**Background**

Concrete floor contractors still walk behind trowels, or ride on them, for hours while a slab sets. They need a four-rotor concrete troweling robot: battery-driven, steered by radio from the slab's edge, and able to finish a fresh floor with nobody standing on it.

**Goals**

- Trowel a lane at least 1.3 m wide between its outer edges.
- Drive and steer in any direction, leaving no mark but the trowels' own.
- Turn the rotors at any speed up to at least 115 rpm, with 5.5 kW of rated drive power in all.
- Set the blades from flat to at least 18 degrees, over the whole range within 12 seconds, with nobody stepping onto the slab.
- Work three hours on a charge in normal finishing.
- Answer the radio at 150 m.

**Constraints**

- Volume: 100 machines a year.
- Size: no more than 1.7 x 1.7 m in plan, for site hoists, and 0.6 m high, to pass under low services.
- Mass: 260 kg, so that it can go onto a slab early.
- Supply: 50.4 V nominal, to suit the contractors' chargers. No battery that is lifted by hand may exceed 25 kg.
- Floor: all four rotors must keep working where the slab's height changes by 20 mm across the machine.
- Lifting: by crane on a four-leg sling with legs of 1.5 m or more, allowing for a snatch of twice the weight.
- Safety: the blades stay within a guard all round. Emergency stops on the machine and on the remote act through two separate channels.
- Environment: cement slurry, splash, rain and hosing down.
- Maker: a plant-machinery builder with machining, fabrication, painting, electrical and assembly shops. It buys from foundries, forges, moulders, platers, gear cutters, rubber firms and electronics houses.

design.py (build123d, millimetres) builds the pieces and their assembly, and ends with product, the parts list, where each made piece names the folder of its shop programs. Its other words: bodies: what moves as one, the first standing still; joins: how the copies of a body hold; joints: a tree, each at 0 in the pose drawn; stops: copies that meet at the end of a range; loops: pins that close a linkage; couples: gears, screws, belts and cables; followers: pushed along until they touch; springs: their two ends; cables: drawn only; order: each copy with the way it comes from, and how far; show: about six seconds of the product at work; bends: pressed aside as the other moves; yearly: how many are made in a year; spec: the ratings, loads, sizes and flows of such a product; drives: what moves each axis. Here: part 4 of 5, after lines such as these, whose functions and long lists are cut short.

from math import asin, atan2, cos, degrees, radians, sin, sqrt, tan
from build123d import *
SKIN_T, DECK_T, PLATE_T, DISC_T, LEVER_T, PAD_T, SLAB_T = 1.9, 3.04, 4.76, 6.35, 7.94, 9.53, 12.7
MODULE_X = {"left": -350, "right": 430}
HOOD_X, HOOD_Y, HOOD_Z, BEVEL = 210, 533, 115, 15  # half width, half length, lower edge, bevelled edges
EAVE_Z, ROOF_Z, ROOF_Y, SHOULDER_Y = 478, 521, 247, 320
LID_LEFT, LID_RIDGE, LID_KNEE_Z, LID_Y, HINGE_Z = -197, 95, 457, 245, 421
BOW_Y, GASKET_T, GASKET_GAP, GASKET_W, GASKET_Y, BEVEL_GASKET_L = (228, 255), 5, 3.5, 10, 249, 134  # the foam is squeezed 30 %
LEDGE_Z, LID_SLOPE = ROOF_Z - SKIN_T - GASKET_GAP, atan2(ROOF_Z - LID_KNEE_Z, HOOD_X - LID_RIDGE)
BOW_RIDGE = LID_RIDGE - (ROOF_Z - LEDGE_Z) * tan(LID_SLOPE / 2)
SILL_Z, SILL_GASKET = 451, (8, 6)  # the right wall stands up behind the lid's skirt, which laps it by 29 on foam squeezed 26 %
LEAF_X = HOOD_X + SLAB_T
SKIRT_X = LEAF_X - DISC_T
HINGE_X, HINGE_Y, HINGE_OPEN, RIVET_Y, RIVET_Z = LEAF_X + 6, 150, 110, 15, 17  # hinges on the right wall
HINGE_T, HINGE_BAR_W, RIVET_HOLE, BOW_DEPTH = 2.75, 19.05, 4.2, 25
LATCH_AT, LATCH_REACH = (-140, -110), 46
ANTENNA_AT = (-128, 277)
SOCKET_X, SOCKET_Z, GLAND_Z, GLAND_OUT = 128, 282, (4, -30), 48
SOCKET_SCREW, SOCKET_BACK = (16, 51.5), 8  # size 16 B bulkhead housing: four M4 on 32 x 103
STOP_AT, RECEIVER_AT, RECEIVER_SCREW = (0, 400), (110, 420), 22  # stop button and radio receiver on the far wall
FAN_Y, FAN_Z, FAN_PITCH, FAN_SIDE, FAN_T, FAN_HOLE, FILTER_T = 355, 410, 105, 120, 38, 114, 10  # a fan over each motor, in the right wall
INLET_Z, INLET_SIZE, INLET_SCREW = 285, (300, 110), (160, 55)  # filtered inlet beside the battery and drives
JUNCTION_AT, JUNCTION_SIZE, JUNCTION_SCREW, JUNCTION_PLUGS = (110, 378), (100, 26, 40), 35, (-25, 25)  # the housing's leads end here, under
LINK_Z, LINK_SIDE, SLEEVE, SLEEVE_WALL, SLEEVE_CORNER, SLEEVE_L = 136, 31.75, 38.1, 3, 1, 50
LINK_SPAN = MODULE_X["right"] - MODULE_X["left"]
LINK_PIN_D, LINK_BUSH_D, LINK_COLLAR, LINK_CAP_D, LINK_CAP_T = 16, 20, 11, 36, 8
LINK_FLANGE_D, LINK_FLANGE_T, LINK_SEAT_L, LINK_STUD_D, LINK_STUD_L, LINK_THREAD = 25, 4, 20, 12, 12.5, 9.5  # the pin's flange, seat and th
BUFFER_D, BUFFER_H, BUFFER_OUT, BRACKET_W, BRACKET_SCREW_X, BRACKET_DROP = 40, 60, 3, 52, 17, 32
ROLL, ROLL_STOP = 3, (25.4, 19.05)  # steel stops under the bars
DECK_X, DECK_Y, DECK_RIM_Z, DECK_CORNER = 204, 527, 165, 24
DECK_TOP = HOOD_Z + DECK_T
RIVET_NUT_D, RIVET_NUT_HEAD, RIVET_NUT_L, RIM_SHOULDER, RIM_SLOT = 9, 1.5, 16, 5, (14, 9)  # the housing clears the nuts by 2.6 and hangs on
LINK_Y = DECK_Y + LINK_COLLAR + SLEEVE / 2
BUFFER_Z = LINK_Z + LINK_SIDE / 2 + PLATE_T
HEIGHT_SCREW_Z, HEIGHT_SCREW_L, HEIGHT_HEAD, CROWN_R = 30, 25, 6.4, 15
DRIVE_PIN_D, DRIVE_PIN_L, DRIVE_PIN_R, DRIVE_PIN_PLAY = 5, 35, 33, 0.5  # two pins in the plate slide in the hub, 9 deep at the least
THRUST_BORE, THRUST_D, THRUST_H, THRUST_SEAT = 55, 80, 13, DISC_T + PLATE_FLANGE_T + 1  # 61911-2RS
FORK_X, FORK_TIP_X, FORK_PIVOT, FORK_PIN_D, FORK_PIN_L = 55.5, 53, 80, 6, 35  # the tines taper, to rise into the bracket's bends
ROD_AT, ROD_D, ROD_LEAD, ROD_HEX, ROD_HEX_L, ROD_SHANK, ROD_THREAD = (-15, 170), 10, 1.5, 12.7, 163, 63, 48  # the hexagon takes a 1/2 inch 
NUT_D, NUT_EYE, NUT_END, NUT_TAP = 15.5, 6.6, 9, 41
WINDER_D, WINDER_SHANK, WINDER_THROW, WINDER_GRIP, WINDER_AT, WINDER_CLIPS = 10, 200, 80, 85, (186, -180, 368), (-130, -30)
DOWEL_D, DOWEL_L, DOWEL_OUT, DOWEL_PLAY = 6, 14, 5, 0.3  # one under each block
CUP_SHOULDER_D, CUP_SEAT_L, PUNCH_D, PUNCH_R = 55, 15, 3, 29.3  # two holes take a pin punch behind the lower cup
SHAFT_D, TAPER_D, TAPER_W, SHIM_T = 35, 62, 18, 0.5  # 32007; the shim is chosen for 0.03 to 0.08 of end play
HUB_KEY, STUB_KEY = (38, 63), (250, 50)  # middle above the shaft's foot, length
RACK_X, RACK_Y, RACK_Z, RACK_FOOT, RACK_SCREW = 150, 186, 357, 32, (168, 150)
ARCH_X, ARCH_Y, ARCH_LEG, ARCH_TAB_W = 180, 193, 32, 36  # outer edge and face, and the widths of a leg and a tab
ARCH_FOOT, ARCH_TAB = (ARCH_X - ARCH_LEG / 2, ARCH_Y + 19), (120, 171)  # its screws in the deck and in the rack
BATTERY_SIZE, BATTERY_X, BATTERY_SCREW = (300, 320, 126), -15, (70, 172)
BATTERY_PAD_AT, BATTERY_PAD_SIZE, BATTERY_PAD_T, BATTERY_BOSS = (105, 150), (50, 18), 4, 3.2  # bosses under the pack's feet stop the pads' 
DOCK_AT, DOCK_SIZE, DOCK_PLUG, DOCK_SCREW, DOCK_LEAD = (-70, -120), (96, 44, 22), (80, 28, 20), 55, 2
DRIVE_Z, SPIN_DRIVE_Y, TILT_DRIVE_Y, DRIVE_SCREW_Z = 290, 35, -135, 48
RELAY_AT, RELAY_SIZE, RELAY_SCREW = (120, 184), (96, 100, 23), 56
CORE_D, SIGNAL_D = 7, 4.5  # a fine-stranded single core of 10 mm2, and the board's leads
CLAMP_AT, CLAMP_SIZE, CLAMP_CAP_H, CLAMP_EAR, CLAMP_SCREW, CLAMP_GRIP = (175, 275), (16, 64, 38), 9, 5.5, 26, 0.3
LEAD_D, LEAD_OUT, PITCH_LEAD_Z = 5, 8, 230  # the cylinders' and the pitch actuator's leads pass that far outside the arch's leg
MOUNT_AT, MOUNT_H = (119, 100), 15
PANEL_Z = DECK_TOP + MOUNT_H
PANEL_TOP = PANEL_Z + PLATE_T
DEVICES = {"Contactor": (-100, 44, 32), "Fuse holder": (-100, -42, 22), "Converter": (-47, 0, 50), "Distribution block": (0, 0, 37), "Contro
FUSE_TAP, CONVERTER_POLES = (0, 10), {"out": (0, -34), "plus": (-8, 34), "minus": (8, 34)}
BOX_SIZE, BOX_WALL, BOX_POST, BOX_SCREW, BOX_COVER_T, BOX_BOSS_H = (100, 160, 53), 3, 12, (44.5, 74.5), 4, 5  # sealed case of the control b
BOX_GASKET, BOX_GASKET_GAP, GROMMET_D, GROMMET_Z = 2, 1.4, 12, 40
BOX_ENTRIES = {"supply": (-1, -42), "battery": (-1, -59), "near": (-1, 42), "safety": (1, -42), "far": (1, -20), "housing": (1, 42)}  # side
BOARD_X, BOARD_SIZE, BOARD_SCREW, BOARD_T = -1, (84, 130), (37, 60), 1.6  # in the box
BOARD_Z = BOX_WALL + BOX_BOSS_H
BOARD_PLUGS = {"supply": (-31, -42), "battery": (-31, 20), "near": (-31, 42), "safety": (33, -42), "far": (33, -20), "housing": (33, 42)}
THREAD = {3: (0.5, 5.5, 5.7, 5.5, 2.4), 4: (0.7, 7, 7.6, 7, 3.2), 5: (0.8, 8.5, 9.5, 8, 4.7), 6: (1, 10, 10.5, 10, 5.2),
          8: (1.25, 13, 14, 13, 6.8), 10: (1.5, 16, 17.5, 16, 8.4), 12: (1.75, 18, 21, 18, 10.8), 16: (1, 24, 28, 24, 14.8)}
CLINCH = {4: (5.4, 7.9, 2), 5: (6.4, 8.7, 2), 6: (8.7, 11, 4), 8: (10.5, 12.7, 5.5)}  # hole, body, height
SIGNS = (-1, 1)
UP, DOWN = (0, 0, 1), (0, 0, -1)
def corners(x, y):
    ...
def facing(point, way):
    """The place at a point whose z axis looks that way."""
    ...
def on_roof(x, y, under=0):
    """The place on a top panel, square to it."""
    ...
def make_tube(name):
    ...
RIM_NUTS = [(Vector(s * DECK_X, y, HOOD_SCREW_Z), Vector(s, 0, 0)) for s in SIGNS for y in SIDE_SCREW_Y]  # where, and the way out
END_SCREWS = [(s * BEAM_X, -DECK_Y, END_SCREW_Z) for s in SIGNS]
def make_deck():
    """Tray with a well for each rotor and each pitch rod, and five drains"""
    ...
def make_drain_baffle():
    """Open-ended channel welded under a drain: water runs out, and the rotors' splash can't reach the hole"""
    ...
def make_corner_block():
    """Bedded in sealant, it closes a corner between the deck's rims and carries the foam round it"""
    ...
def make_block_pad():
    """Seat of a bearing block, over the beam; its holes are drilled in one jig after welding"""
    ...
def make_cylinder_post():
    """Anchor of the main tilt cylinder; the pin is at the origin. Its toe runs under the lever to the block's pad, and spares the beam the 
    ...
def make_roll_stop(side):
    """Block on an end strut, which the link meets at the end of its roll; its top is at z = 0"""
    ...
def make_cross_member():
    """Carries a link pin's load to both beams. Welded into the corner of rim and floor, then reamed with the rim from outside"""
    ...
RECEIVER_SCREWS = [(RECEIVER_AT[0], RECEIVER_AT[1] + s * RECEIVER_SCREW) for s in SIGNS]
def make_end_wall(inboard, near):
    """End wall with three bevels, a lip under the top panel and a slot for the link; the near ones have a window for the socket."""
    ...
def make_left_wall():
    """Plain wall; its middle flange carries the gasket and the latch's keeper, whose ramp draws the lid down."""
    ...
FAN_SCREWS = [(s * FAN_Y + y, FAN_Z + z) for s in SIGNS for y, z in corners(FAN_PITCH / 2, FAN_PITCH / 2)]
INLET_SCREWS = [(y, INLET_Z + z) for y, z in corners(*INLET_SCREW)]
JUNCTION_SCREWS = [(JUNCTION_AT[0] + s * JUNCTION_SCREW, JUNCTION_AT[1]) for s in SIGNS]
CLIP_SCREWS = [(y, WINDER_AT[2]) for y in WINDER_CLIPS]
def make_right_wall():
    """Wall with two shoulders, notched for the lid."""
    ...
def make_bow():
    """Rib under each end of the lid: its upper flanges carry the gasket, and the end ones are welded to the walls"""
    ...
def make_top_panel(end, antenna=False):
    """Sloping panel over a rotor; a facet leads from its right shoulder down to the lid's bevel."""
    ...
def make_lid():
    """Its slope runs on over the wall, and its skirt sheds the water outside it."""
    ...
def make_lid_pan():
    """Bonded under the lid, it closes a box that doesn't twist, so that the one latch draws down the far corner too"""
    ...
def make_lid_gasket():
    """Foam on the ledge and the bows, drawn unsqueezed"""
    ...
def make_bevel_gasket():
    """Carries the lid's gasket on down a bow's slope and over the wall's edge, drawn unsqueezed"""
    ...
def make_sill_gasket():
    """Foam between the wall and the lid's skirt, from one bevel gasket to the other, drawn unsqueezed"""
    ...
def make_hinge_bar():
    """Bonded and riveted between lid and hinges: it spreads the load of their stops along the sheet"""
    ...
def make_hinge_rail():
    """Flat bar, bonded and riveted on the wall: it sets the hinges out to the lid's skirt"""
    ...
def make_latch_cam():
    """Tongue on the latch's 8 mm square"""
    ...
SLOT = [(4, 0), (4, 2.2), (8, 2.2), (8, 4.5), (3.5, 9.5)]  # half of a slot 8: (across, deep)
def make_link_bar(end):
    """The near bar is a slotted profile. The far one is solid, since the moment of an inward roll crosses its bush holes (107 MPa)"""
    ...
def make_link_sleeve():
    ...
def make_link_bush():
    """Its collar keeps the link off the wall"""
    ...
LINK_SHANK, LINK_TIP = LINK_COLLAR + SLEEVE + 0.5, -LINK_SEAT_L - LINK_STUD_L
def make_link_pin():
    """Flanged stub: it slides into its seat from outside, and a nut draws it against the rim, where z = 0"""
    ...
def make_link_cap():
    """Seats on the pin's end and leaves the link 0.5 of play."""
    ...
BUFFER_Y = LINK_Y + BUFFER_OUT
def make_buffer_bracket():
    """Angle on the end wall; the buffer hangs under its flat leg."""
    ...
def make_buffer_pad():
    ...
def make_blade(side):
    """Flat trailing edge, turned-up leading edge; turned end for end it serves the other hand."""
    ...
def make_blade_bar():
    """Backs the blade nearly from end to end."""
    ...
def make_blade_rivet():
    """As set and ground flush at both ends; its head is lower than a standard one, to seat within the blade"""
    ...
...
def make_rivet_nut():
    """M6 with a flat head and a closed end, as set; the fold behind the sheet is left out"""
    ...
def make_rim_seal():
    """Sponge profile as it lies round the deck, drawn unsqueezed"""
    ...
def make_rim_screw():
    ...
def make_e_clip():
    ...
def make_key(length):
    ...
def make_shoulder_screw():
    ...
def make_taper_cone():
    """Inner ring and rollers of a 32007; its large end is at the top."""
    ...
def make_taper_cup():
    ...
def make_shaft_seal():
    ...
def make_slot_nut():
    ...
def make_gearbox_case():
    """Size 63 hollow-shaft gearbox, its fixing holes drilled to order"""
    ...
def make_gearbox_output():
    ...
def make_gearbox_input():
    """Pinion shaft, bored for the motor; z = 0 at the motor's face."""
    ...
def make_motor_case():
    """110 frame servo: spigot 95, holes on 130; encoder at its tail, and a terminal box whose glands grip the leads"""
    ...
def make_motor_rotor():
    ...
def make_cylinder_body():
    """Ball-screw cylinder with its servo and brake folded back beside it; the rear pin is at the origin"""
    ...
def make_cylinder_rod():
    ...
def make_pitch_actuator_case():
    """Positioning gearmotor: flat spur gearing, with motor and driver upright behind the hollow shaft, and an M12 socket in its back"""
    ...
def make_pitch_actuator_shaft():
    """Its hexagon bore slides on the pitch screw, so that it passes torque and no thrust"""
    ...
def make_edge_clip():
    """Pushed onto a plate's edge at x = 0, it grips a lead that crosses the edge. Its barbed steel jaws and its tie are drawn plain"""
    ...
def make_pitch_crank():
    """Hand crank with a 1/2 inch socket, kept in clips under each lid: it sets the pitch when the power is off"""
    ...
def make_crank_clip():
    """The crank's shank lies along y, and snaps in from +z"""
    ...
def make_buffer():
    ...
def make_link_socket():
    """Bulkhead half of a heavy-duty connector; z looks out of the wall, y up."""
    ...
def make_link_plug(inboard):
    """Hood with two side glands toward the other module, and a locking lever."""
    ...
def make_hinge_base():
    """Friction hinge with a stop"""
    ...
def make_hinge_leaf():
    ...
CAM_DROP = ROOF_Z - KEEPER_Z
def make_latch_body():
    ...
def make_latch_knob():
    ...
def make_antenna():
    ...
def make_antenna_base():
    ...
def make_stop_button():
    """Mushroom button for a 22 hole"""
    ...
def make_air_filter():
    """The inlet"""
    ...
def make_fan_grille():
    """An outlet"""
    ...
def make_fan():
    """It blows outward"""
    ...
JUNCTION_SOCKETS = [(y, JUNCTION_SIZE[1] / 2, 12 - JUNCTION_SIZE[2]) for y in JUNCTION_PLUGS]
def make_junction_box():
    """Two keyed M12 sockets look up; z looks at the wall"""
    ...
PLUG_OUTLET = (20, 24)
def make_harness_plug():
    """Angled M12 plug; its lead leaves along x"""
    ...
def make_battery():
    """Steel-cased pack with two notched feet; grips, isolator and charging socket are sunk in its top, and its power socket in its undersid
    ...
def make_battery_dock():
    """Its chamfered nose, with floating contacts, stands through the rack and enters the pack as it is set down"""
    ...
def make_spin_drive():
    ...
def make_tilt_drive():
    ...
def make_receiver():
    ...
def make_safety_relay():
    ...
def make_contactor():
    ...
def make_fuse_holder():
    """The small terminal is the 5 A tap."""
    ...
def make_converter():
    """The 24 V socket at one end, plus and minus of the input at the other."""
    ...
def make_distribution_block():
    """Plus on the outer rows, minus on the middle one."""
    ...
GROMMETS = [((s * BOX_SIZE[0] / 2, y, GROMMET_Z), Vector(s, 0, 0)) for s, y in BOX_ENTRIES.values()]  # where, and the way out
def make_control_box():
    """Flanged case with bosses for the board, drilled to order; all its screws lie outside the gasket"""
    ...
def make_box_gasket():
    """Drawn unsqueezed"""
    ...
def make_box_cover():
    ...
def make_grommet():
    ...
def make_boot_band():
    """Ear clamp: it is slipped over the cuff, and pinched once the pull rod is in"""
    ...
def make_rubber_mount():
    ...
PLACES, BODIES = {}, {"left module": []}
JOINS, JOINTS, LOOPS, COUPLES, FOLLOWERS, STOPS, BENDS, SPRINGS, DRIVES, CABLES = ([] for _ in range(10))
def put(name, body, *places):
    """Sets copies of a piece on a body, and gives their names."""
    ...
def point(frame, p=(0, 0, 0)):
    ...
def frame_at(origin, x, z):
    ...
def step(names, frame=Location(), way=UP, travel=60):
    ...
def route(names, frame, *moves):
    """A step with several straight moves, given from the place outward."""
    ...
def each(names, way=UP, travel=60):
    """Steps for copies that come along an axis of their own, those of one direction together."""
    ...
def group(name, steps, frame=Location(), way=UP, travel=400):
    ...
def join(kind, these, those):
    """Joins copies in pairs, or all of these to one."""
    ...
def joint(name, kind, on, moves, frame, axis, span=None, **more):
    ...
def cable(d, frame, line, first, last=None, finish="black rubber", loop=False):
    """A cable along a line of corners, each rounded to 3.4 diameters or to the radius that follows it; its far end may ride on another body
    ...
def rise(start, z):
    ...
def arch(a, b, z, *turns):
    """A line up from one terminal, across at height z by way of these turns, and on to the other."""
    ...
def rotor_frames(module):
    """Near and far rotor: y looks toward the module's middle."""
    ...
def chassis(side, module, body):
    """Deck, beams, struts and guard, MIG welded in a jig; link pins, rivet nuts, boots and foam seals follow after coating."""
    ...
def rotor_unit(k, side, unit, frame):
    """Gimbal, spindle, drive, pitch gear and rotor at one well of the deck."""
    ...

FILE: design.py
def electrics(side, module, body):
    """Switchgear and control box on rubber mounts, drives on the rack, battery on top; gives the steps before the motors go in, and those after."""
    at = lambda x, y, z: module * Pos(x, y, z)
    mounts = put("Rubber mount", body, *[at(*p, DECK_TOP) for p in corners(*MOUNT_AT)])
    plate = put("Electronics plate", body, at(0, 0, PANEL_Z))
    mount_screws = put("Mount screw", body, *[at(*p, PANEL_TOP) for p in corners(*MOUNT_AT)])
    devices = [put(name, body, at(x, y, PANEL_TOP))[0] for name, (x, y, _) in DEVICES.items()]
    device_screws = put("Device screw", body, *[at(*p, PANEL_TOP + 4) for p in DEVICE_SCREWS])
    box_x, box_y, _ = DEVICES["Control box"]
    box = at(box_x, box_y, PANEL_TOP)
    board = put("Control board", body, box * Pos(BOARD_X, 0, BOARD_Z))
    board_screws = put("Board screw", body, *[box * Pos(*p, BOARD_Z + BOARD_T) for p in BOARD_SCREWS])
    grommets = put("Grommet", body, *[box * facing(*seat) for seat in GROMMETS])
    gasket, cover = put("Box gasket", body, box * Pos(0, 0, BOX_SIZE[2] - BOX_GASKET_GAP)), put("Box cover", body, box * Pos(0, 0, BOX_SIZE[2]))
    cover_screws = put("Cover screw", body, *[box * Pos(*p, BOX_SIZE[2] + BOX_COVER_T) for p in corners(*BOX_SCREW)])
    join("snap", grommets, devices[-1:])

    rack = put("Battery rack", body, module)
    rack_screws = put("Rack screw", body, *[at(*p, DECK_TOP + DECK_T) for p in corners(*RACK_SCREW)])
    legs = [module * Rot(0, 0, turn) * frame_at((-RACK_X, 0, 0), (0, -1, 0), (-1, 0, 0)) for turn in (0, 180)]
    units = put("Spin drive", body, *[leg * Pos(-SPIN_DRIVE_Y, DRIVE_Z) for leg in legs]) + put("Tilt drive", body, *[leg * Pos(-TILT_DRIVE_Y, DRIVE_Z) for leg in legs])
    spots = [leg * Pos(-y, z) for leg in legs for y, z in DRIVE_SCREWS]
    safety = put("Safety relay", body, legs[1] * Pos(-RELAY_AT[0], RELAY_AT[1]) * Rot(0, 0, 90))
    spots += [legs[1] * Pos(-y, z) for y, z in RELAY_SCREWS]
    clamps, caps = (put(name, body, *[leg * Pos(-CLAMP_AT[0], CLAMP_AT[1]) for leg in legs]) for name in ("Lead clamp", "Lead clamp cap"))
    clamp_spots = [leg * Pos(-y, z) for leg in legs for y, z in CLAMP_SCREWS]
    clamp_screws = put("Clamp screw", body, *[spot * Pos(0, 0, CLAMP_SIZE[2] + CLAMP_EAR) for spot in clamp_spots])
    nuts = put("Clinch nut M4", body, *[spot * facing((0, 0, -DECK_T), DOWN) for spot in spots + clamp_spots])
    nuts += put("Clinch nut M6", body, *[module * facing((*p, RACK_Z - DECK_T), DOWN) for p in BATTERY_SCREWS + corners(*ARCH_TAB)])
    unit_screws = put("Cover screw", body, *[spot * Pos(0, 0, 4) for spot in spots])
    pads = put("Battery pad", body, *[at(*p, RACK_Z) for p in corners(*BATTERY_PAD_AT)])
    dock = put("Battery dock", body, at(*DOCK_AT, RACK_Z - DECK_T))
    dock_screws = put("Panel screw", body, *[at(*p, RACK_Z) for p in DOCK_SCREWS])
    battery = put("Battery", body, at(BATTERY_X, 0, RACK_Z + BATTERY_BOSS))
    guides = put("Battery guide", body, *[at(*p, RACK_Z) for p in GUIDES])
    guide_screws = put("Guide screw", body, *[module * facing((*p, RACK_Z - DECK_T), DOWN) for p in GUIDES])
    turn = 0 if side == "left" else 180
    gables = put("Lifting arch", body, module * Rot(0, 0, turn)) + put("Mirrored lifting arch", body, module * Rot(0, 0, turn + 180))
    gable_screws = put("Arch screw", body, *[at(*p, DECK_TOP + PLATE_T) for p in corners(*ARCH_FOOT)]) + put("Mount screw", body, *[at(*p, RACK_Z + PLATE_T) for p in corners(*ARCH_TAB)])
    clips = put("Edge clip", body, *[module * Rot(0, 0, turn + end) * Pos(ARCH_X, ARCH_Y - PLATE_T / 2, PITCH_LEAD_Z) for end in (0, 180)])
    battery_screws = put("Battery screw", body, *[at(*p, RACK_Z + BATTERY_BOSS + 4) for p in BATTERY_SCREWS])
    join("press", nuts, rack)
    join("glue", pads, rack)
    join("clamp", clips, gables)

    def stud(name, x, y, h):
        return DEVICES[name][0] + x, DEVICES[name][1] + y, PANEL_TOP + h + 6

    def wire(d, line, finish="black rubber"):
        cable(d, module, line, body, finish=finish)

    block, fuse = lambda x, y: stud("Distribution block", x, y, 24), lambda x: stud("Fuse holder", x, 0, 24)
    relay, converter = lambda x, y: stud("Contactor", x, y, 52), lambda pole: stud("Converter", *CONVERTER_POLES[pole], 26)
    dock_z, leg_x, drive_z, entry_z = RACK_Z - DECK_T - DOCK_SIZE[2], RACK_X + 20, DRIVE_Z - 41, PANEL_TOP + GROMMET_Z
    contact = lambda x, y: (DOCK_AT[0] + x, DOCK_AT[1] + y, dock_z)
    plug = {name: (box_x + BOARD_X + x, box_y + y, PANEL_TOP + BOARD_Z + BOARD_T) for name, (x, y) in BOARD_PLUGS.items()}
    entry = {name: box_y + y for name, (_, y) in BOX_ENTRIES.items()}

    # The dock comes with its leads, which are long enough to be bolted down and undone through the hatch while the rack is in place.
    wire(9, arch(fuse(22), contact(-20, 0), 215), "red rubber")
    wire(9, arch(block(0, -22), contact(20, 0), 235))
    wire(9, arch(fuse(-22), relay(-14, 0), 238), "red rubber")
    wire(9, arch(relay(14, 0), block(-17, -22), 234), "red rubber")
    wire(3, arch(stud("Fuse holder", *FUSE_TAP, 24), converter("plus"), 182), "red rubber")
    wire(3, arch(block(0, -7), converter("minus"), 184, (-17, 22)))

    # The drives' feeds go round the control box, so that its cover lifts out through the hatch.
    wire(CORE_D, arch(block(-17, -7), (-leg_x, -7, drive_z), 203), "red rubber")
    wire(CORE_D, arch(block(0, 7), (-leg_x, 7, drive_z), 208))
    wire(6, arch(block(-17, 7), (-leg_x, -98, drive_z), 192, (-leg_x, 7)))
    wire(CORE_D, arch(block(17, 22), (leg_x, 36, drive_z), 203, (17, 100), (leg_x, 100)), "red rubber")
    wire(CORE_D, arch(block(0, 22), (leg_x, 22, drive_z), 194, (10, 110), (leg_x, 110)))
    wire(6, arch(block(17, 7), (leg_x, 98, drive_z), 213, (17, 98)))

    # The board's leads, each through its grommet
    wire(SIGNAL_D, [*rise(plug["supply"], entry_z), (4, entry["supply"], entry_z), (-22, entry["supply"], 192), *rise(converter("out"), 192)[::-1]])
    wire(SIGNAL_D, arch(plug["battery"], contact(0, -8), entry_z, (box_x - 18, entry["battery"]), (-20, entry["battery"])), "violet rubber")
    wire(SIGNAL_D, arch(plug["far"], (leg_x, entry["far"], drive_z), entry_z), "violet rubber")
    wire(SIGNAL_D, [*rise(plug["near"], entry_z), (10, entry["near"], entry_z), (10, 88, 165), (-137, 88, 165), (-137, 28, 165), (-leg_x, 28, 165), (-leg_x, 28, drive_z)], "violet rubber")

    # The safety relay: supply and reset, the contactor's coil and mirror contact, and safe torque off of each spin drive
    x, y, coil = RACK_X + 14, RELAY_SIZE[1] / 2 - RELAY_AT[0], relay(0, 18)
    wire(SIGNAL_D, [*rise(plug["safety"], entry_z), (x, entry["safety"], entry_z), (x, y, entry_z)])
    wire(4, [(x - 3, y, 158), (x - 3, 96, 158), (-50, 96, 158), (-50, coil[1], 158), (-50, coil[1], 215), *rise(coil, 215)[::-1]], "yellow rubber")
    wire(4, [(x + 4, y, 208), (x + 4, -48, 208), (x + 4, -48, drive_z)], "yellow rubber")
    wire(4, [(x + 4, y, 158), (x + 4, 103, 158), (-137, 103, 158), (-137, 40, 158), (-leg_x, 40, 158), (-leg_x, 40, drive_z)], "yellow rubber")

    # Two plugs under the lid part the housing's leads from the chassis.
    out, z, reach = HOOD_X - 14, JUNCTION_AT[1] + JUNCTION_SIZE[1] / 2 + PLUG_OUTLET[1], HOOD_X - SKIN_T + JUNCTION_SOCKETS[0][2]
    first, second = (JUNCTION_AT[0] + y + s * PLUG_OUTLET[0] for s, y in zip(SIGNS, JUNCTION_PLUGS))
    wire(6, [(x, y, 150), (x, -30, 150), (out, 40, 150), (out, 40, 340), (reach, 40, 375), (reach, 40, z), (reach, first, z)], "yellow rubber")
    wire(SIGNAL_D, [*rise(plug["housing"], entry_z), (out - 16, entry["housing"], entry_z), (out, 70, entry_z), (out, 174, entry_z), (out, 174, 340),
                    (reach, 174, 375), (reach, 174, z), (reach, second, z)], "violet rubber")

    panel = [{"put": plate}, step(devices[-1:]), *each(grommets, travel=10), step(devices[:-1] + board), step(device_screws + board_screws), step(gasket)]
    return ([step(mounts), *group(f"{side} electronics", panel, travel=300), step(mount_screws)],
            [*group(f"{side} rack", [{"put": rack}, *each(nuts, travel=10), step(dock, way=DOWN), step(dock_screws + pads + guides), step(guide_screws, way=DOWN)], travel=300),
             step(rack_screws), step(gables, travel=380), step(gable_screws, travel=12), *each(clips, (1, 0, 0), 15),
             route(safety, module, (25, 0, 0), (0, 0, 380)), *each(units + clamps), *each(unit_screws),
             *each(caps), *each(clamp_screws), route(cover, module, (0, 0, 40), (-10, 0, 0), (0, 0, 260)), step(cover_screws, travel=300),
             step(battery, travel=150), step(battery_screws, travel=160)])


def housing_leads(side, module, body):
    """Wired on the bench and tied along the walls, from each fitting to the junction box."""
    socket_x, back, wall = SOCKET_X * (1 if side == "left" else -1), SOCKET_BACK - HOOD_Y, HOOD_X - 7
    (middle, height), (length, h, _) = JUNCTION_AT, JUNCTION_SIZE
    under = lambda dy, z: [(wall, middle + dy, z), (wall, middle + dy, height - h / 2)]
    for finish, dx, z, dy in (("yellow rubber", -6, 195, -30), ("violet rubber", 6, 202, -40)):
        x, y = socket_x + dx, back + 18
        cable(5, module, [(x, back, SOCKET_Z - 30), (x, y, SOCKET_Z - 30), (x, y, z), (wall, y, z), *under(dy, z)], body, finish=finish)
    y = HOOD_Y - 23
    cable(6, module, [(10, y, STOP_AT[1]), (100, y, STOP_AT[1]), (100, y, 202), (wall, y, 202), *under(40, 202)], body, finish="yellow rubber")
    for s in SIGNS:
        cable(3, module, [(wall, s * (FAN_Y - FAN_SIDE / 2), height + 6), (wall, middle + s * length / 2, height + 6)], body)
    if side == "right":
        x, y, z = -RECEIVER_AT[0], HOOD_Y - 18, RECEIVER_AT[1]
        cable(6, module, [(x + 18, y, z - 16), (x + 18, y, 194), (wall, y, 194), *under(30, 194)], body, finish="violet rubber")
        cable(4, module, [point(on_roof(*ANTENNA_AT, 14)), point(on_roof(*ANTENNA_AT, 60)), (x - 65, y, z), (x - 30, y, z)], body)

def housing(side, module, body):
    """Walls TIG welded at the bevels, with their fittings, bonded top panels and lid."""
    inboard = 1 if side == "left" else -1
    walls = [module, module * Rot(0, 0, 180)]
    near, far = put(f"{side.title()} near wall", body, walls[0]), put(f"{side.title()} far wall", body, walls[1])
    left, right = put("Plain wall", body, module), put("Shoulder wall", body, module)
    bows = put("Bow", body, module * Pos(0, BOW_Y[0], 0), module * Pos(0, -BOW_Y[1], 0))
    join("weld", near + far + bows, left)
    join("weld", near + far + bows, right)
    outside = [wall * frame_at((0, -HOOD_Y, 0), (1, 0, 0), (0, -1, 0)) for wall in walls]
    x, hang = inboard * SOCKET_X, BUFFER_Z + BUFFER_H

    # Clinch nuts
    socket_spots = [outside[0] * Pos(x + dx, SOCKET_Z + dz) for dx, dz in corners(*SOCKET_SCREW)]
    bracket_spots = [wall * Pos(x + s * BRACKET_SCREW_X, hang - BRACKET_DROP) for wall in outside for s in SIGNS]
    behind = lambda spots: [spot * facing((0, 0, -SKIN_T), DOWN) for spot in spots]
    nuts = put("Clinch nut M4", body, *behind(socket_spots)) + put("Clinch nut M5", body, *behind(bracket_spots))
    join("press", nuts, near * 6 + far * 2)

    # Fittings
    base = put("Link socket", body, outside[0] * Pos(x, SOCKET_Z))
    base_screws = put("Cover screw", body, *[spot * Pos(0, 0, 5) for spot in socket_spots])
    plug = put(f"{side.title()} link plug", body, outside[0] * Pos(x, SOCKET_Z))
    brackets = put("Buffer bracket", body, *[wall * Pos(x, -HOOD_Y, hang) * Rot(0, 0, -90) for wall in walls])
    bracket_screws = put("Housing screw", body, *[spot * Pos(0, 0, DECK_T) for spot in bracket_spots])
    buffers = put("Buffer", body, *[wall * Pos(x, -BUFFER_Y, BUFFER_Z) for wall in walls])
    buffer_screws = put("Buffer screw", body, *[wall * Pos(x, -BUFFER_Y, hang + DECK_T) for wall in walls])
    stop = put("Stop button", body, outside[1] * Pos(STOP_AT))
    stop_nut = put("Stop button nut", body, outside[1] * Pos(*STOP_AT, -SKIN_T - 6))
    rim_screws = put("Rim screw", body, *[module * facing(at + out * RIVET_NUT_HEAD, out) for at, out in RIM_NUTS])
    rim_screws += put("End screw", body, module * facing(END_SCREWS[inboard < 0], (0, -1, 0)))

    # Air comes in past battery and drives and leaves over the motors: 110 m3/h keep a module's 850 W at rated load to 19 K.
    on_wall = lambda y, z, depth=0: module * frame_at((HOOD_X - depth, y, z), (0, 1, 0), (1, 0, 0))
    inside = put("Fan", body, *[on_wall(s * FAN_Y, FAN_Z, SKIN_T) for s in SIGNS]) + put("Junction box", body, on_wall(*JUNCTION_AT, SKIN_T))
    grilles = put("Fan grille", body, *[on_wall(s * FAN_Y, FAN_Z) for s in SIGNS]) + put("Air filter", body, on_wall(0, INLET_Z))
    clips = put("Crank clip", body, *[on_wall(*p, SKIN_T) * Rot(180, 0, 90) for p in CLIP_SCREWS])
    wall_screws = put("Fan screw", body, *[on_wall(*p, -FILTER_T) for p in FAN_SCREWS])
    wall_screws += put("Panel screw", body, *[on_wall(*p) for p in JUNCTION_SCREWS + CLIP_SCREWS], *[on_wall(*p, SKIN_T) * Rot(180, 0, 0) for p in INLET_SCREWS])
    plugs = put("Harness plug", body, *[on_wall(*JUNCTION_AT, SKIN_T) * frame_at(at, (s, 0, 0), (0, 1, 0)) for s, at in zip(SIGNS, JUNCTION_SOCKETS)])
    crank = put("Pitch crank", body, module * frame_at(WINDER_AT, UP, (0, 1, 0)))
    join("snap", crank * 2, clips)
    fittings = [*each(inside, DOWN), *each(grilles + clips), *each(wall_screws, travel=20)]
    if side == "right":
        receiver = put("Radio receiver", body, *behind([outside[1] * Pos(RECEIVER_AT)]))
        receiver_screws = put("Receiver screw", body, *[outside[1] * Pos(p) for p in RECEIVER_SCREWS])
        receiver_nuts = put("Lock nut M4", body, *behind([outside[1] * Pos(*p, -4) for p in RECEIVER_SCREWS]))
        fittings += [*each(receiver), *each(receiver_screws), *each(receiver_nuts)]
    housing_leads(side, module, body)

    # Top panels, bonded with polyurethane sealant; its bead, which also closes the bend reliefs, is left out
    panels = put("Near top panel", body, module) + put("Far top panel" if side == "left" else "Antenna top panel", body, module)
    for walls_under in (left, right, near + far):
        join("glue", panels, walls_under)
    far_panel = [step(panels[1:])]
    if side == "right":
        foot = module * on_roof(*ANTENNA_AT)
        mast, dome, mast_nut = put("Antenna base", body, foot), put("Antenna dome", body, foot * Pos(0, 0, 3)), put("Thin nut M16", body, foot * Pos(0, 0, -SKIN_T - 8))
        far_panel = group("antenna panel", [{"put": panels[1:]}, step(mast + dome, foot), step(mast_nut, foot, DOWN)], travel=60)

    # Lid
    lid_body, latch_body = f"{side} lid", f"{side} latch"
    gasket, lid = put("Lid gasket", body, module * Pos(0, 0, LEDGE_Z)), put("Lid", lid_body, module)
    slopes = put("Bevel gasket", body, *[module * Pos(BOW_RIDGE, s * (GASKET_Y - GASKET_W / 2), LEDGE_Z) * Rot(0, degrees(LID_SLOPE), 0) for s in SIGNS[::-1]])
    rail = put("Hinge rail", body, module * frame_at((HOOD_X, 0, HINGE_Z - RIVET_Z), UP, (1, 0, 0)))
    bar = put("Hinge bar", lid_body, module * frame_at((SKIRT_X, 0, HINGE_Z + RIVET_Z), UP, (1, 0, 0)))
    sill = put("Sill gasket", body, module * frame_at((HOOD_X, -GASKET_Y, SILL_Z - SILL_GASKET[0] / 2), (0, 1, 0), (1, 0, 0)))
    pins = [module * Pos(HINGE_X, s * HINGE_Y, HINGE_Z) for s in SIGNS]
    fixed, leaves = put("Hinge base", body, *pins), put("Hinge leaf", lid_body, *pins)
    rivets = [put(name, on, *[pin * facing((LEAF_X - HINGE_X + HINGE_T, s * RIVET_Y, z), (1, 0, 0)) for pin in pins for s in SIGNS])
              for name, on, z in (("Rivet", lid_body, RIVET_Z), ("Rail rivet", body, -RIVET_Z))]
    lock = module * Pos(*LATCH_AT, ROOF_Z)
    barrel, lock_nut = put("Latch body", lid_body, lock), put("Thin nut M16", lid_body, lock * Pos(0, 0, -SKIN_T - 8))
    knob, cam = put("Latch knob", latch_body, lock), put("Latch cam", latch_body, lock * Pos(0, 0, -CAM_DROP - PLATE_T))
    cam_screw = put("Housing screw", latch_body, lock * facing((0, 0, -CAM_DROP - PLATE_T), DOWN))
    pan = put("Lid pan", lid_body, module)
    join("glue", gasket + slopes + rail + sill + bar + pan, left + bows + right * 2 + lid * 2)
    joint(lid_body, "hinge", body, lid_body, pins[0], (0, 1, 0), [0, HINGE_OPEN], after={latch_body: 90}, holds_by=[fixed[0], leaves[0]])
    joint(latch_body, "hinge", lid_body, latch_body, lock, UP, [0, 90], holds_by=barrel + knob)
    STOPS.extend({"joint": lid_body, "at": at, "between": pair} for at, pair in ((0, lid + gasket), (HINGE_OPEN, [fixed[0], leaves[0]])))

    shell = [{"put": left}, step(near + far), step(right, way=(1, 0, 0)), step(bows, way=DOWN, travel=420), *each(nuts, travel=10), *each(brackets, (1, 0, 0)), *each(bracket_screws), step(buffers, way=DOWN), step(buffer_screws),
             *each(base + plug + stop, travel=90), *each(stop_nut, DOWN), *each(base_screws), *fittings, step(gasket), *each(rail + sill, travel=20), *each(slopes, travel=20), step(crank, way=(-1, 0, 0)), step(panels[:1]), *far_panel]
    lid_steps = [{"put": lid}, *each(bar, travel=20), step(barrel + knob), step(lock_nut, way=DOWN), step(pan, way=DOWN), step(cam, way=DOWN), step(cam_screw, way=DOWN)]
    steps = [*group(f"{side} housing", shell, travel=420), *each(rim_screws), route(plugs, module, (0, 0, 12), (-30, 0, 0), (0, 0, 150)),
             {"group": lid_body, "steps": lid_steps}, {"put": ["@" + lid_body], "path": [[20, 0, 0], [0, 0, 120]]}, step(fixed + leaves, way=(1, 0, 0)), *each(rivets[0] + rivets[1])]
    return steps, buffers


def link(end, buffers):
    """A bar across one end, pinned to the middle of both modules; the buffers bear on its pads."""
    way, body = {"near": -1, "far": 1}[end], f"{end} link"
    eyes = [Pos(x, way * LINK_Y, LINK_Z) for x in MODULE_X.values()]
    bar = put(f"{end.title()} link bar", body, eyes[0] * Pos(LINK_SPAN / 2, 0, 0) * Rot(90, 0, 0))
    sleeves = put("Link sleeve", body, *[eye * Rot(0, 90, 0) for eye in eyes])
    seats = [facing((x, way * DECK_Y, LINK_Z), (0, way, 0)) for x in MODULE_X.values()]
    bushes = put("Link bush", body, *[seat * Pos(0, 0, LINK_FLANGE_T) for seat in seats])
    caps, cap_screws = ([put(name, f"{side} module", seat * Pos(0, 0, z))[0] for side, seat in zip(MODULE_X, seats)] for name, z in (("Link cap", LINK_SHANK), ("Link screw", LINK_SHANK + LINK_CAP_T)))
    spots = [eye * Pos(s * way * SOCKET_X, 0, LINK_SIDE / 2) * Rot(0, 0, 90 - 90 * way) for s, eye in zip(SIGNS, eyes)]
    pads = put("Buffer pad", body, *spots)
    nuts = put("Slot nut", body, *[spot * Pos(0, 0, -SLOT[1][1]) for spot in spots if end == "near"])
    screws = put("Pad screw", body, *[spot * Pos(0, 0, PLATE_T) for spot in spots])
    join("press", bushes, sleeves)
    join("press", bushes, bar)
    BENDS.extend([buffer, pad] for buffer, pad in zip(buffers, pads))
    joint(body, "hinge", "left module", body, eyes[0], (0, 1, 0), [-ROLL, ROLL])
    if end == "near":
        joint("roll", "hinge", body, "right module", eyes[1], (0, 1, 0), [-ROLL, ROLL])
    else:
        LOOPS.append({"between": [body, "right module"], "at": point(eyes[1]), "axis": [0, 1, 0]})
    slid = [step([name], way=(s, 0, 0), travel=200) for names in (nuts, sleeves)[::-way] for s, name in zip(SIGNS, names)]
    return [*group(body, [{"put": bar}, *slid, *each(bushes, DOWN), step(pads), step(screws)], way=(0, way, 0), travel=80), *each(caps), *each(cap_screws)]


def lay_out():
    """Builds both modules, links them and plugs in the loop; gives the order of assembly."""
    order, buffers = [], []
    for m, (side, x) in enumerate(MODULE_X.items()):
        module, body = Pos(x, 0, 0), f"{side} module"
        steps = chassis(side, module, body)
        panel, rack = electrics(side, module, body)
        units = [s for k, unit in enumerate(rotor_frames(module), 2 * m) for s in rotor_unit(k, side, unit, body)]
        hood, pair = housing(side, module, body)
        order += group(body, steps + panel + units + rack + hood, way=(1, 0, 0) if m else UP, travel=100)
        buffers.append(pair)
    for k, end in enumerate(("near", "far")):
        order += link(end, [pair[k] for pair in buffers])
    left, right = (x - s * (SOCKET_X + GLAND_OUT) for s, x in zip(SIGNS, MODULE_X.values()))
    y, middle = -HOOD_Y - GLAND_OUT, (left + right) / 2
    for d, dz, (low_y, low_z), spread in zip((12, 14), GLAND_Z, ((-655, 122), (-685, 96)), (105, 112)):
        z = SOCKET_Z + dz
        CABLES.append({"d": d, "finish": "black rubber", "through": [
            ["left module", [left, y, z], [1, 0, 0]], ["left module", [middle - spread, (y + low_y) / 2 + 5, (z + low_z) / 2], [0.55, -0.35, -0.76]],
            ["near link", [middle, low_y, low_z], [1, 0, 0]],
            ["right module", [middle + spread, (y + low_y) / 2 + 5, (z + low_z) / 2], [0.55, 0.35, 0.76]], ["right module", [right, y, z], [1, 0, 0]]]})
    return order


def placed(name, shape):
    return [place * shape for place in PLACES[name]]


ORDER = lay_out()

if __name__ == "__main__":
    assembly = Compound(children=[
        *placed("Deck", make_deck()),  # Deck
        *placed("Left side rail", make_tube("Left side rail")),  # Left side rail
        *placed("Left corner rail", make_tube("Left corner rail")),  # Left corner rail
        *placed("Left end rail", make_tube("Left end rail")),  # Left end rail
        *placed("Right side rail", make_tube("Right side rail")),  # Right side rail
        *placed("Right corner rail", make_tube("Right corner rail")),  # Right corner rail
        *placed("Right end rail", make_tube("Right end rail")),  # Right end rail
        *placed("Left side strut", make_tube("Left side strut")),  # Left side strut
        *placed("Left end strut", make_tube("Left end strut")),  # Left end strut
        *placed("Right side strut", make_tube("Right side strut")),  # Right side strut
        *placed("Right end strut", make_tube("Right end strut")),  # Right end strut
        *placed("Outrigger", make_tube("Outrigger")),  # Outrigger
        *placed("Beam", make_tube("Beam")),  # Beam
        *placed("Block pad", make_block_pad()),  # Block pad
        *placed("Cylinder post", make_cylinder_post()),  # Cylinder post
        *placed("Cross member", make_cross_member()),  # Cross member
        *placed("Drain baffle", make_drain_baffle()),  # Drain baffle
        *placed("Left roll stop", make_roll_stop("left")),  # Left roll stop
        *placed("Right roll stop", make_roll_stop("right")),  # Right roll stop
        *placed("Left near wall", make_end_wall(1, near=True)),  # Left near wall
        *placed("Left far wall", make_end_wall(1, near=False)),  # Left far wall
        *placed("Right near wall", make_end_wall(-1, near=True)),  # Right near wall
        *placed("Right far wall", make_end_wall(-1, near=False)),  # Right far wall
        *placed("Plain wall", make_left_wall()),  # Plain wall
        *placed("Shoulder wall", make_right_wall()),  # Shoulder wall
        *placed("Bow", make_bow()),  # Bow
        *placed("Near top panel", make_top_panel(-1)),  # Near top panel
        *placed("Far top panel", make_top_panel(1)),  # Far top panel
        *placed("Antenna top panel", make_top_panel(1, antenna=True)),  # Antenna top panel
        *placed("Lid", make_lid()),  # Lid
        *placed("Lid pan", make_lid_pan()),  # Lid pan
        *placed("Lid gasket", make_lid_gasket()),  # Lid gasket
        *placed("Bevel gasket", make_bevel_gasket()),  # Bevel gasket
        *placed("Hinge bar", make_hinge_bar()),  # Hinge bar
        *placed("Hinge rail", make_hinge_rail()),  # Hinge rail
        *placed("Sill gasket", make_sill_gasket()),  # Sill gasket
        *placed("Latch cam", make_latch_cam()),  # Latch cam
        *placed("Near link bar", make_link_bar("near")),  # Near link bar
        *placed("Far link bar", make_link_bar("far")),  # Far link bar
        *placed("Link sleeve", make_link_sleeve()),  # Link sleeve
        *placed("Link bush", make_link_bush()),  # Link bush
        *placed("Link pin", make_link_pin()),  # Link pin
        *placed("Link cap", make_link_cap()),  # Link cap
        *placed("Buffer bracket", make_buffer_bracket()),  # Buffer bracket
        *placed("Buffer pad", make_buffer_pad()),  # Buffer pad
        *placed("Long blade", make_blade("left")),  # Long blade
        *placed("Blade bar", make_blade_bar()),  # Blade bar
        *placed("Blade rivet", make_blade_rivet()),  # Blade rivet
        *placed("Long arm", make_arm("left")),  # Long arm
        *placed("Short blade", make_blade("right")),  # Short blade
        *placed("Short arm", make_arm("right")),  # Short arm
        *placed("Pitch lever", make_pitch_lever()),  # Pitch lever
        *placed("Return spring", make_return_spring()),  # Return spring
        *placed("Hub", make_hub()),  # Hub
        *placed("Hub cap", make_hub_cap()),  # Hub cap
        *placed("Pressure plate", make_pressure_plate()),  # Pressure plate
        *placed("Mirrored pressure plate", make_mirrored_pressure_plate()),  # Mirrored pressure plate
        *placed("Spring peg", make_spring_peg()),  # Spring peg
        *placed("Plate bush", make_plate_bush()),  # Plate bush
        *placed("Thrust collar", make_thrust_collar()),  # Thrust collar
        *placed("Pitch fork", make_pitch_fork()),  # Pitch fork
        *placed("Fork bracket", make_fork_bracket()),  # Fork bracket
        *placed("Pitch nut", make_pitch_nut()),  # Pitch nut
        *placed("Pitch screw", make_pitch_screw()),  # Pitch screw
        *placed("Pitch bush", make_pitch_bush()),  # Pitch bush
        *placed("Pitch stay", make_pitch_stay()),  # Pitch stay
        *placed("Gimbal ring", make_gimbal_ring()),  # Gimbal ring
        *placed("Gimbal pin", make_gimbal_pin()),  # Gimbal pin
        *placed("Bearing block", make_bearing_block()),  # Bearing block
        *placed("Tilt lever", make_tilt_lever()),  # Tilt lever
        *placed("Cylinder horn", make_cylinder_horn()),  # Cylinder horn
        *placed("Clevis pin", make_clevis_pin()),  # Clevis pin
        *placed("Cradle plate", make_cradle_plate()),  # Cradle plate
        *placed("Bearing housing", make_bearing_housing()),  # Bearing housing
        *placed("Rotor shaft", make_rotor_shaft()),  # Rotor shaft
        *placed("Well seal", make_well_seal()),  # Well seal
        *placed("Rod seal", make_rod_seal()),  # Rod seal
        *placed("Boot ring", make_boot_ring()),  # Boot ring
        *placed("Boot band", make_boot_band()),  # Boot band
        *placed("Corner block", make_corner_block()),  # Corner block
        *placed("Battery rack", make_battery_rack()),  # Battery rack
        *placed("Lifting arch", make_lifting_arch()),  # Lifting arch
        *placed("Mirrored lifting arch", make_mirrored_lifting_arch()),  # Mirrored lifting arch
        *placed("Lead clamp", make_lead_clamp()),  # Lead clamp
        *placed("Lead clamp cap", make_lead_clamp_cap()),  # Lead clamp cap
        *placed("Battery guide", make_battery_guide()),  # Battery guide
        *placed("Battery pad", make_battery_pad()),  # Battery pad
        *placed("Electronics plate", make_electronics_plate()),  # Electronics plate
        *placed("Control board", make_control_board()),  # Control board
        *placed("Blade screw", make_screw("ISO4017", 8, 30)),  # Blade screw
        *placed("Retaining screw", make_screw("ISO7380", 6, 10)),  # Retaining screw
        *placed("Lever set screw", make_screw("ISO4026", 6, 6)),  # Lever set screw
        *placed("Hub screw", make_screw("ISO10642", 10, 30)),  # Hub screw
        *placed("Cradle screw", make_screw("ISO10642", 6, 25)),  # Cradle screw
        *placed("Lever screw", make_screw("ISO10642", 8, 25)),  # Lever screw
        *placed("Block screw", make_screw("ISO4762", 8, 35)),  # Block screw
        *placed("Motor screw", make_screw("ISO4762", 8, 25)),  # Motor screw
        *placed("Horn screw", make_screw("ISO4762", 8, 20)),  # Horn screw
        *placed("Gearbox screw", make_screw("ISO4762", 8, 120)),  # Gearbox screw
        *placed("Bracket screw", make_screw("ISO10642", 6, 16)),  # Bracket screw
        *placed("Stay screw", make_screw("ISO4762", 5, 16)),  # Stay screw
        *placed("Battery screw", make_screw("ISO4762", 6, 16)),  # Battery screw
        *placed("Rack screw", make_screw("ISO4762", 6, 10)),  # Rack screw
        *placed("Arch screw", make_screw("ISO4762", 8, 16)),  # Arch screw
        *placed("Guide screw", make_screw("ISO7380", 6, 16)),  # Guide screw
        *placed("Mount screw", make_screw("ISO4762", 6, 12)),  # Mount screw
        *placed("Link screw", make_screw("ISO10642", 8, 20)),  # Link screw
        *placed("Device screw", make_screw("ISO4762", 4, 10)),  # Device screw
        *placed("Board screw", make_screw("ISO4762", 3, 6)),  # Board screw
        *placed("Cover screw", make_screw("ISO4762", 4, 10)),  # Cover screw
        *placed("Panel screw", make_screw("ISO7380", 4, 8)),  # Panel screw
        *placed("Fan screw", make_screw("ISO7380", 4, 20)),  # Fan screw
        *placed("Receiver screw", make_screw("ISO7380", 4, 12)),  # Receiver screw
        *placed("Housing screw", make_screw("ISO7380", 5, 8)),  # Housing screw
        *placed("Buffer screw", make_screw("ISO7380", 8, 12)),  # Buffer screw
        *placed("Pad screw", make_screw("ISO10642", 5, 12)),  # Pad screw
        *placed("Clamp screw", make_screw("ISO4762", 4, 50)),  # Clamp screw
        *placed("Link nut", make_nut("ISO4035", LINK_STUD_D)),  # Link nut
        *placed("Link washer", bush(13, 24, 2.5)),  # Link washer
        *placed("Height nut", make_nut("ISO4035", 8)),  # Height nut
        *placed("Lock nut M4", make_nut("ISO10511", 4)),  # Lock nut M4
        *placed("Lock nut M10", make_nut("ISO10511", 10)),  # Lock nut M10
        *placed("Wave washer", bush(10.5, 20, 0.5)),  # Wave washer
        *placed("Thin nut M16", make_nut("ISO4035", 16)),  # Thin nut M16
        *placed("Clinch nut M4", make_clinch_nut(4)),  # Clinch nut M4
        *placed("Clinch nut M5", make_clinch_nut(5)),  # Clinch nut M5
        *placed("Clinch nut M6", make_clinch_nut(6)),  # Clinch nut M6
        *placed("Rivet", make_rivet(DISC_T)),  # Rivet
        *placed("Rail rivet", make_rivet(SLAB_T)),  # Rail rivet
        *placed("E-clip", make_e_clip()),  # E-clip
        *placed("Block dowel", make_dowel(DOWEL_D, DOWEL_L)),  # Block dowel
        *placed("Fork pin", make_dowel(FORK_PIN_D, FORK_PIN_L)),  # Fork pin
        *placed("Wiper", make_wiper()),  # Wiper
        *placed("Drive pin", make_spring_pin(DRIVE_PIN_D, DRIVE_PIN_L)),  # Drive pin
        *placed("Gimbal bearing inner", make_gimbal_bearing_inner()),  # Gimbal bearing inner
        *placed("Gimbal bearing outer", make_gimbal_bearing_outer()),  # Gimbal bearing outer
        *placed("Taper cone", make_taper_cone()),  # Taper cone
        *placed("Taper cup", make_taper_cup()),  # Taper cup
        *placed("Bearing shim", bush(CUP_SHOULDER_D, TAPER_D - 0.1, SHIM_T)),  # Bearing shim
        *placed("Pitch bearing inner", bush(THRUST_BORE, 64, THRUST_H)),  # Pitch bearing inner
        *placed("Pitch bearing outer", bush(64.1, THRUST_D, THRUST_H)),  # Pitch bearing outer
        *placed("Shaft seal", make_shaft_seal()),  # Shaft seal
        *placed("Arm bush", make_arm_bush()),  # Arm bush
        *placed("Fork button", make_fork_button()),  # Fork button
        *placed("Height screw", make_height_screw()),  # Height screw
        *placed("Grease nipple", make_grease_nipple()),  # Grease nipple
        *placed("Hub key", make_key(HUB_KEY[1])),  # Hub key
        *placed("Gearbox key", make_key(STUB_KEY[1])),  # Gearbox key
        *placed("Fork pivot", make_fork_pivot()),  # Fork pivot
        *placed("Slot nut", make_slot_nut()),  # Slot nut
        *placed("Rivet nut", make_rivet_nut()),  # Rivet nut
        *placed("Rim screw", make_rim_screw()),  # Rim screw
        *placed("End screw", make_shoulder_screw()),  # End screw
        *placed("Clinch nut M8", make_clinch_nut(8)),  # Clinch nut M8
        *placed("Rim seal", make_rim_seal()),  # Rim seal
        *placed("Gearbox case", make_gearbox_case()),  # Gearbox case
        *placed("Gearbox output", make_gearbox_output()),  # Gearbox output
        *placed("Gearbox input", make_gearbox_input()),  # Gearbox input
        *placed("Motor case", make_motor_case()),  # Motor case
        *placed("Motor rotor", make_motor_rotor()),  # Motor rotor
        *placed("Cylinder body", make_cylinder_body()),  # Cylinder body
        *placed("Cylinder rod", make_cylinder_rod()),  # Cylinder rod
        *placed("Pitch actuator case", make_pitch_actuator_case()),  # Pitch actuator case
        *placed("Pitch actuator shaft", make_pitch_actuator_shaft()),  # Pitch actuator shaft
        *placed("Pitch plug", make_harness_plug()),  # Pitch plug
        *placed("Edge clip", make_edge_clip()),  # Edge clip
        *placed("Pitch crank", make_pitch_crank()),  # Pitch crank
        *placed("Crank clip", make_crank_clip()),  # Crank clip
        *placed("Buffer", make_buffer()),  # Buffer
        *placed("Link socket", make_link_socket()),  # Link socket
        *placed("Left link plug", make_link_plug(1)),  # Left link plug
        *placed("Right link plug", make_link_plug(-1)),  # Right link plug
        *placed("Hinge base", make_hinge_base()),  # Hinge base
        *placed("Hinge leaf", make_hinge_leaf()),  # Hinge leaf
        *placed("Latch body", make_latch_body()),  # Latch body
        *placed("Latch knob", make_latch_knob()),  # Latch knob
        *placed("Antenna base", make_antenna_base()),  # Antenna base
        *placed("Antenna dome", make_antenna()),  # Antenna dome
        *placed("Stop button", make_stop_button()),  # Stop button
        *placed("Stop button nut", bush(22, 29, 6)),  # Stop button nut
        *placed("Fan", make_fan()),  # Fan
        *placed("Fan grille", make_fan_grille()),  # Fan grille
        *placed("Air filter", make_air_filter()),  # Air filter
        *placed("Junction box", make_junction_box()),  # Junction box
        *placed("Harness plug", make_harness_plug()),  # Harness plug
        *placed("Battery", make_battery()),  # Battery
        *placed("Battery dock", make_battery_dock()),  # Battery dock
        *placed("Spin drive", make_spin_drive()),  # Spin drive
        *placed("Tilt drive", make_tilt_drive()),  # Tilt drive
        *placed("Radio receiver", make_receiver()),  # Radio receiver
        *placed("Safety relay", make_safety_relay()),  # Safety relay
        *placed("Contactor", make_contactor()),  # Contactor
        *placed("Fuse holder", make_fuse_holder()),  # Fuse holder
        *placed("Converter", make_converter()),  # Converter
        *placed("Distribution block", make_distribution_block()),  # Distribution block
        *placed("Control box", make_control_box()),  # Control box
        *placed("Box gasket", make_box_gasket()),  # Box gasket
        *placed("Box cover", make_box_cover()),  # Box cover
        *placed("Grommet", make_grommet()),  # Grommet

        *placed("Rubber mount", make_rubber_mount()),  # Rubber mount
    ])


# ================================================================ Product

FRAME_GREY, HOUSING_GREY, PALE_GREY, ORANGE = "#b3b7bc paint", "#8a9b9e paint", "#eceff1 paint", "#f79468 paint"
ZINC, NICKEL, BRIGHT = "zinc steel", "nickel", "aluminium"
GEARBOX = "hypoid gearbox size 63, ratio 25, 180 N m, hollow shaft 25"
MOTOR = "servo motor 110 frame 48 V 1.4 kW 3000 rpm with absolute encoder"
CYLINDER = "ball screw servo cylinder actuator 48 V 100 W, 2 kN, stroke 27, with brake and absolute encoder"
GIMBAL_BEARING = "sealed spherical plain bearing GE 20 UK-2RS, PTFE lined"
PITCH_ACTUATOR = "positioning gearmotor actuator 48 V 50 W, 5 N m at 70 rpm, hexagon hollow shaft 12.7, with driver, CAN and multi-turn absolute encoder"
CONNECTOR = "heavy-duty connector size 16 B, socket and hood with locking lever and two M20 glands, 16 poles"
HINGE = "torque hinge 50x52, 4.5 N m, with stop"
LATCH = "quarter-turn latch with knob and detent, M16"
ANTENNA = "dome antenna 50, M16"
STOP_BUTTON = "emergency stop button 40, four break contacts, 24 V"


def tapped(d, start, end, male=False, pitch=None):
    return {"male": male, "d": d, "pitch": pitch or (THREAD[d][0] if d < 16 else 1), "from": list(start), "to": list(end)}


def made(material, finish, **more):
    return {"material": material, "finish": finish, **more}


def bought(name, material, finish, grams, *threads):
    return {"bought": name, "material": material, "finish": finish, "grams": grams, **({"threads": list(threads)} if threads else {})}


MADE = {
    "Deck": made("mild steel S235", FRAME_GREY),
    "Left side rail": made("mild steel S235", FRAME_GREY),
    "Left corner rail": made("mild steel S235", FRAME_GREY),
    "Left end rail": made("mild steel S235", FRAME_GREY),
    "Right side rail": made("mild steel S235", FRAME_GREY),
    "Right corner rail": made("mild steel S235", FRAME_GREY),
    "Right end rail": made("mild steel S235", FRAME_GREY),
    "Left side strut": made("mild steel S235", FRAME_GREY),
    "Left end strut": made("mild steel S235", FRAME_GREY),
    "Right side strut": made("mild steel S235", FRAME_GREY),
    "Right end strut": made("mild steel S235", FRAME_GREY),
    "Outrigger": made("mild steel S235", FRAME_GREY),
    "Beam": made("mild steel S235", FRAME_GREY),
    "Block pad": made("mild steel S235", FRAME_GREY),
    "Cylinder post": made("mild steel S235", FRAME_GREY),
    "Cross member": made("mild steel S235", FRAME_GREY),
    "Drain baffle": made("mild steel S235", FRAME_GREY),
    "Left roll stop": made("mild steel S235", FRAME_GREY),
    "Right roll stop": made("mild steel S235", FRAME_GREY),
    "Left near wall": made("aluminium 5052-H32", HOUSING_GREY),
    "Left far wall": made("aluminium 5052-H32", HOUSING_GREY),
    "Right near wall": made("aluminium 5052-H32", HOUSING_GREY),
    "Right far wall": made("aluminium 5052-H32", HOUSING_GREY),
    "Plain wall": made("aluminium 5052-H32", HOUSING_GREY),
    "Shoulder wall": made("aluminium 5052-H32", HOUSING_GREY),
    "Bow": made("aluminium 5052-H32", HOUSING_GREY),
    "Near top panel": made("aluminium 5052-H32", PALE_GREY),
    "Far top panel": made("aluminium 5052-H32", PALE_GREY),
    "Antenna top panel": made("aluminium 5052-H32", PALE_GREY),
    "Lid": made("aluminium 5052-H32", ORANGE),
    "Lid pan": made("aluminium 5052-H32", "aluminium"),
    "Lid gasket": made("foam", "black rubber"),
    "Bevel gasket": made("foam", "black rubber"),
    "Hinge bar": made("aluminium 5052-H32", "aluminium"),
    "Hinge rail": made("aluminium 6061-T6", "aluminium"),
    "Sill gasket": made("foam", "black rubber"),
    "Latch cam": made("structural steel S355", ZINC),
    "Near link bar": made("aluminium 6063-T6", BRIGHT),
    "Far link bar": made("aluminium 6061-T6", BRIGHT),
    "Link sleeve": made("aluminium 6063-T6", BRIGHT),
    "Link bush": made("phosphor bronze", "bronze"),
    "Link pin": made("alloy steel 42CrMo4", NICKEL, threads=[tapped(LINK_STUD_D, (0, 0, LINK_TIP + LINK_THREAD), (0, 0, LINK_TIP), male=True)]),
    "Link cap": made("stainless steel 303", "stainless steel"),
    "Buffer bracket": made("mild steel S235", "black paint"),
    "Buffer pad": made("aluminium 5052-H32", BRIGHT),
    "Long blade": made("wear steel 450 HB", "steel"),
    "Blade bar": made("mild steel S235", "steel"),
    "Blade rivet": made("cold-heading steel C10C", "steel"),
    "Long arm": made("alloy steel 42CrMo4", ZINC),
    "Short blade": made("wear steel 450 HB", "steel"),
    "Short arm": made("alloy steel 42CrMo4", ZINC),
    "Pitch lever": made("structural steel S355", ZINC),
    "Return spring": made("stainless steel 304", "stainless steel"),
    "Hub": made("ductile iron", "dark grey paint"),
    "Hub cap": made("steel C45", ZINC),
    "Pressure plate": made("wear steel 450 HB", ZINC),
    "Mirrored pressure plate": made("wear steel 450 HB", ZINC),
    "Spring peg": made("stainless steel 303", "stainless steel"),
    "Plate bush": made("phosphor bronze", "bronze"),
    "Thrust collar": made("steel C45", ZINC),
    "Pitch fork": made("structural steel S355", ZINC),
    "Fork bracket": made("structural steel S355", ZINC),  # S355MC, which folds at this radius
    "Pitch nut": made("phosphor bronze", "bronze", threads=[tapped(ROD_D, (0, 0, NUT_TOP), (0, 0, NUT_TOP - NUT_TAP + 4))]),
    "Pitch screw": made("steel C45", ZINC, threads=[tapped(ROD_D, (0, 0, ROD_THREAD - ROD_SHANK), (0, 0, -ROD_SHANK), male=True)]),
    "Pitch bush": made("phosphor bronze", "bronze"),
    "Pitch stay": made("aluminium 5052-H32", "aluminium"),
    "Gimbal ring": made("aluminium 6061-T6", "aluminium"),
    "Gimbal pin": made("steel C45", "blackened steel"),
    "Bearing block": made("aluminium 6061-T6", "aluminium"),
    "Tilt lever": made("structural steel S355", ZINC),
    "Cylinder horn": made("structural steel S355", ZINC),
    "Clevis pin": made("alloy steel 42CrMo4", "blackened steel"),
    "Cradle plate": made("aluminium 6061-T6", "aluminium"),
    "Bearing housing": made("aluminium 6061-T6", "aluminium"),
    "Rotor shaft": made("alloy steel 42CrMo4", NICKEL),
    "Well seal": made("foam", "black rubber"),
    "Boot ring": made("mild steel S235", ZINC),
    "Corner block": made("PVC", "dark grey plastic"),
    "Battery rack": made("aluminium 5052-H32", "aluminium"),
    "Lifting arch": made("mild steel S235", ZINC),
    "Mirrored lifting arch": made("mild steel S235", ZINC),
    "Lead clamp": made("PA12", "dark grey plastic"),
    "Lead clamp cap": made("PA12", "dark grey plastic"),
    "Battery guide": made("aluminium 6061-T6", "aluminium"),
    "Battery pad": made("rubber EPDM", "black rubber"),
    "Electronics plate": made("aluminium 5052-H32", "aluminium"),
    "Control board": made("FR4", "green plastic"),
}
STANDARD = {
    "Blade screw": "ISO4017 M8x30",
    "Retaining screw": "ISO7380 M6x10",
    "Lever set screw": "ISO4026 M6x6",
    "Hub screw": "ISO10642 M10x30",
    "Cradle screw": "ISO10642 M6x25",
    "Lever screw": "ISO10642 M8x25",
    "Block screw": "ISO4762 M8x35",
    "Motor screw": "ISO4762 M8x25",
    "Horn screw": "ISO4762 M8x20",
    "Gearbox screw": "ISO4762 M8x120",
    "Bracket screw": "ISO10642 M6x16",
    "Stay screw": "ISO4762 M5x16",
    "Battery screw": "ISO4762 M6x16",
    "Rack screw": "ISO4762 M6x10",
    "Arch screw": "ISO4762 M8x16",
    "Guide screw": "ISO7380 M6x16",
    "Mount screw": "ISO4762 M6x12",
    "Link screw": "ISO10642 M8x20",
    "Device screw": "ISO4762 M4x10",
    "Board screw": "ISO4762 M3x6",
    "Cover screw": "ISO4762 M4x10",
    "Panel screw": "ISO7380 M4x8",
    "Fan screw": "ISO7380 M4x20",
    "Receiver screw": "ISO7380 M4x12",
    "Housing screw": "ISO7380 M5x8",
    "Buffer screw": "ISO7380 M8x12",
    "Pad screw": "ISO10642 M5x12",
    "Clamp screw": "ISO4762 M4x50",
    "Link nut": "ISO4035 M12",
    "Link washer": "ISO7089 M12",
    "Height nut": "ISO4035 M8",
    "Lock nut M4": "ISO10511 M4",
    "Lock nut M10": "ISO10511 M10",
    "Wave washer": "DIN137 M10",
    "Thin nut M16": "ISO4035 M16x1",
    "Clinch nut M4": "CLINCH M4",
    "Clinch nut M5": "CLINCH M5",
    "Clinch nut M6": "CLINCH M6",
    "Rivet": "RIVET 4x11",
    "Rail rivet": "RIVET 4x17.35",
    "E-clip": "DIN6799 8",
    "Block dowel": "ISO2338 6x14",
    "Fork pin": "ISO2338 6x35",
    "Wiper": "ORING 44.6x1.5",
}
UNITS = {
    "Gimbal bearing inner": bought(GIMBAL_BEARING, "steel", "steel", 28),
    "Gimbal bearing outer": bought(GIMBAL_BEARING, "steel", "steel", 37),
    "Taper cone": bought("tapered roller bearing 32007, cone", "steel", "steel", 150),
    "Taper cup": bought("tapered roller bearing 32007, cup", "steel", "steel", 70),
    "Bearing shim": bought("shim ring 55x62x0.5", "steel", "steel", 3),
    "Pitch bearing inner": bought("sealed ball bearing 61911-2RS", "steel", "steel", 70),
    "Pitch bearing outer": bought("sealed ball bearing 61911-2RS", "steel", "steel", 120),
    "Shaft seal": bought("radial shaft seal 35x52x7", "rubber NBR", "black rubber", 14),
    "Arm bush": bought("bronze bush ISO 4379 20x24x30 with grease hole", "phosphor bronze", "bronze", 35),
    "Fork button": bought("hardened rest button 9x4, crowned, shank 4x15", "steel", "blackened steel", 4),
    "Height screw": bought("setting bolt M8x25 with crowned, hardened hexagon head", "steel", ZINC, 15, tapped(8, (0, 0, 0), (0, 0, -HEIGHT_SCREW_L), male=True)),
    "Grease nipple": bought("grease nipple DIN 71412 A M6", "steel", ZINC, 3, tapped(6, (0, 0, 0), (0, 0, -5.5), male=True)),
    "Hub key": bought("parallel key DIN 6885 A 8x7x63", "steel", "steel", 27),
    "Gearbox key": bought("parallel key DIN 6885 A 8x7x50", "steel", "steel", 21),
    "Fork pivot": bought("hardened dowel pin ISO 8735 8x20 with extraction thread", "steel", "steel", 7),
    "Slot nut": bought("slot nut 8 M5", "steel", ZINC, 9, tapped(5, (0, 0, 0), (0, 0, -4.5))),
    "Rivet nut": bought("closed-end blind rivet nut M6, flat head", "steel", ZINC, 5, tapped(6, (0, 0, -5), (0, 0, 1 - RIVET_NUT_L))),
    "Rim screw": bought("low-head shoulder screw 8x5 M6", "stainless steel", "stainless steel", 9, tapped(6, (0, 0, 0), (0, 0, -14), male=True)),
    "End screw": bought("stainless shoulder screw 8x6 M6", "stainless steel", "stainless steel", 9, tapped(6, (0, 0, 0), (0, 0, -9.5), male=True)),
    "Drive pin": bought("spring pin ISO 8752 5x35, stainless", "stainless steel", "stainless steel", 3),
    "Rod seal": bought("flanged bellows boot 60, cuff 13.5, folds 10 to 85 long", "rubber CR", "black rubber", 32),
    "Boot band": bought("stainless single-ear clamp 19", "stainless steel", "stainless steel", 2),
    "Clinch nut M8": bought("self-clinching nut M8", "steel", ZINC, 4, tapped(8, (0, 0, -0.9), (0, 0, CLINCH[8][2]))),
    "Rim seal": bought("self-adhesive EPDM sponge wedge profile 12x6", "foam", "black rubber", 30),
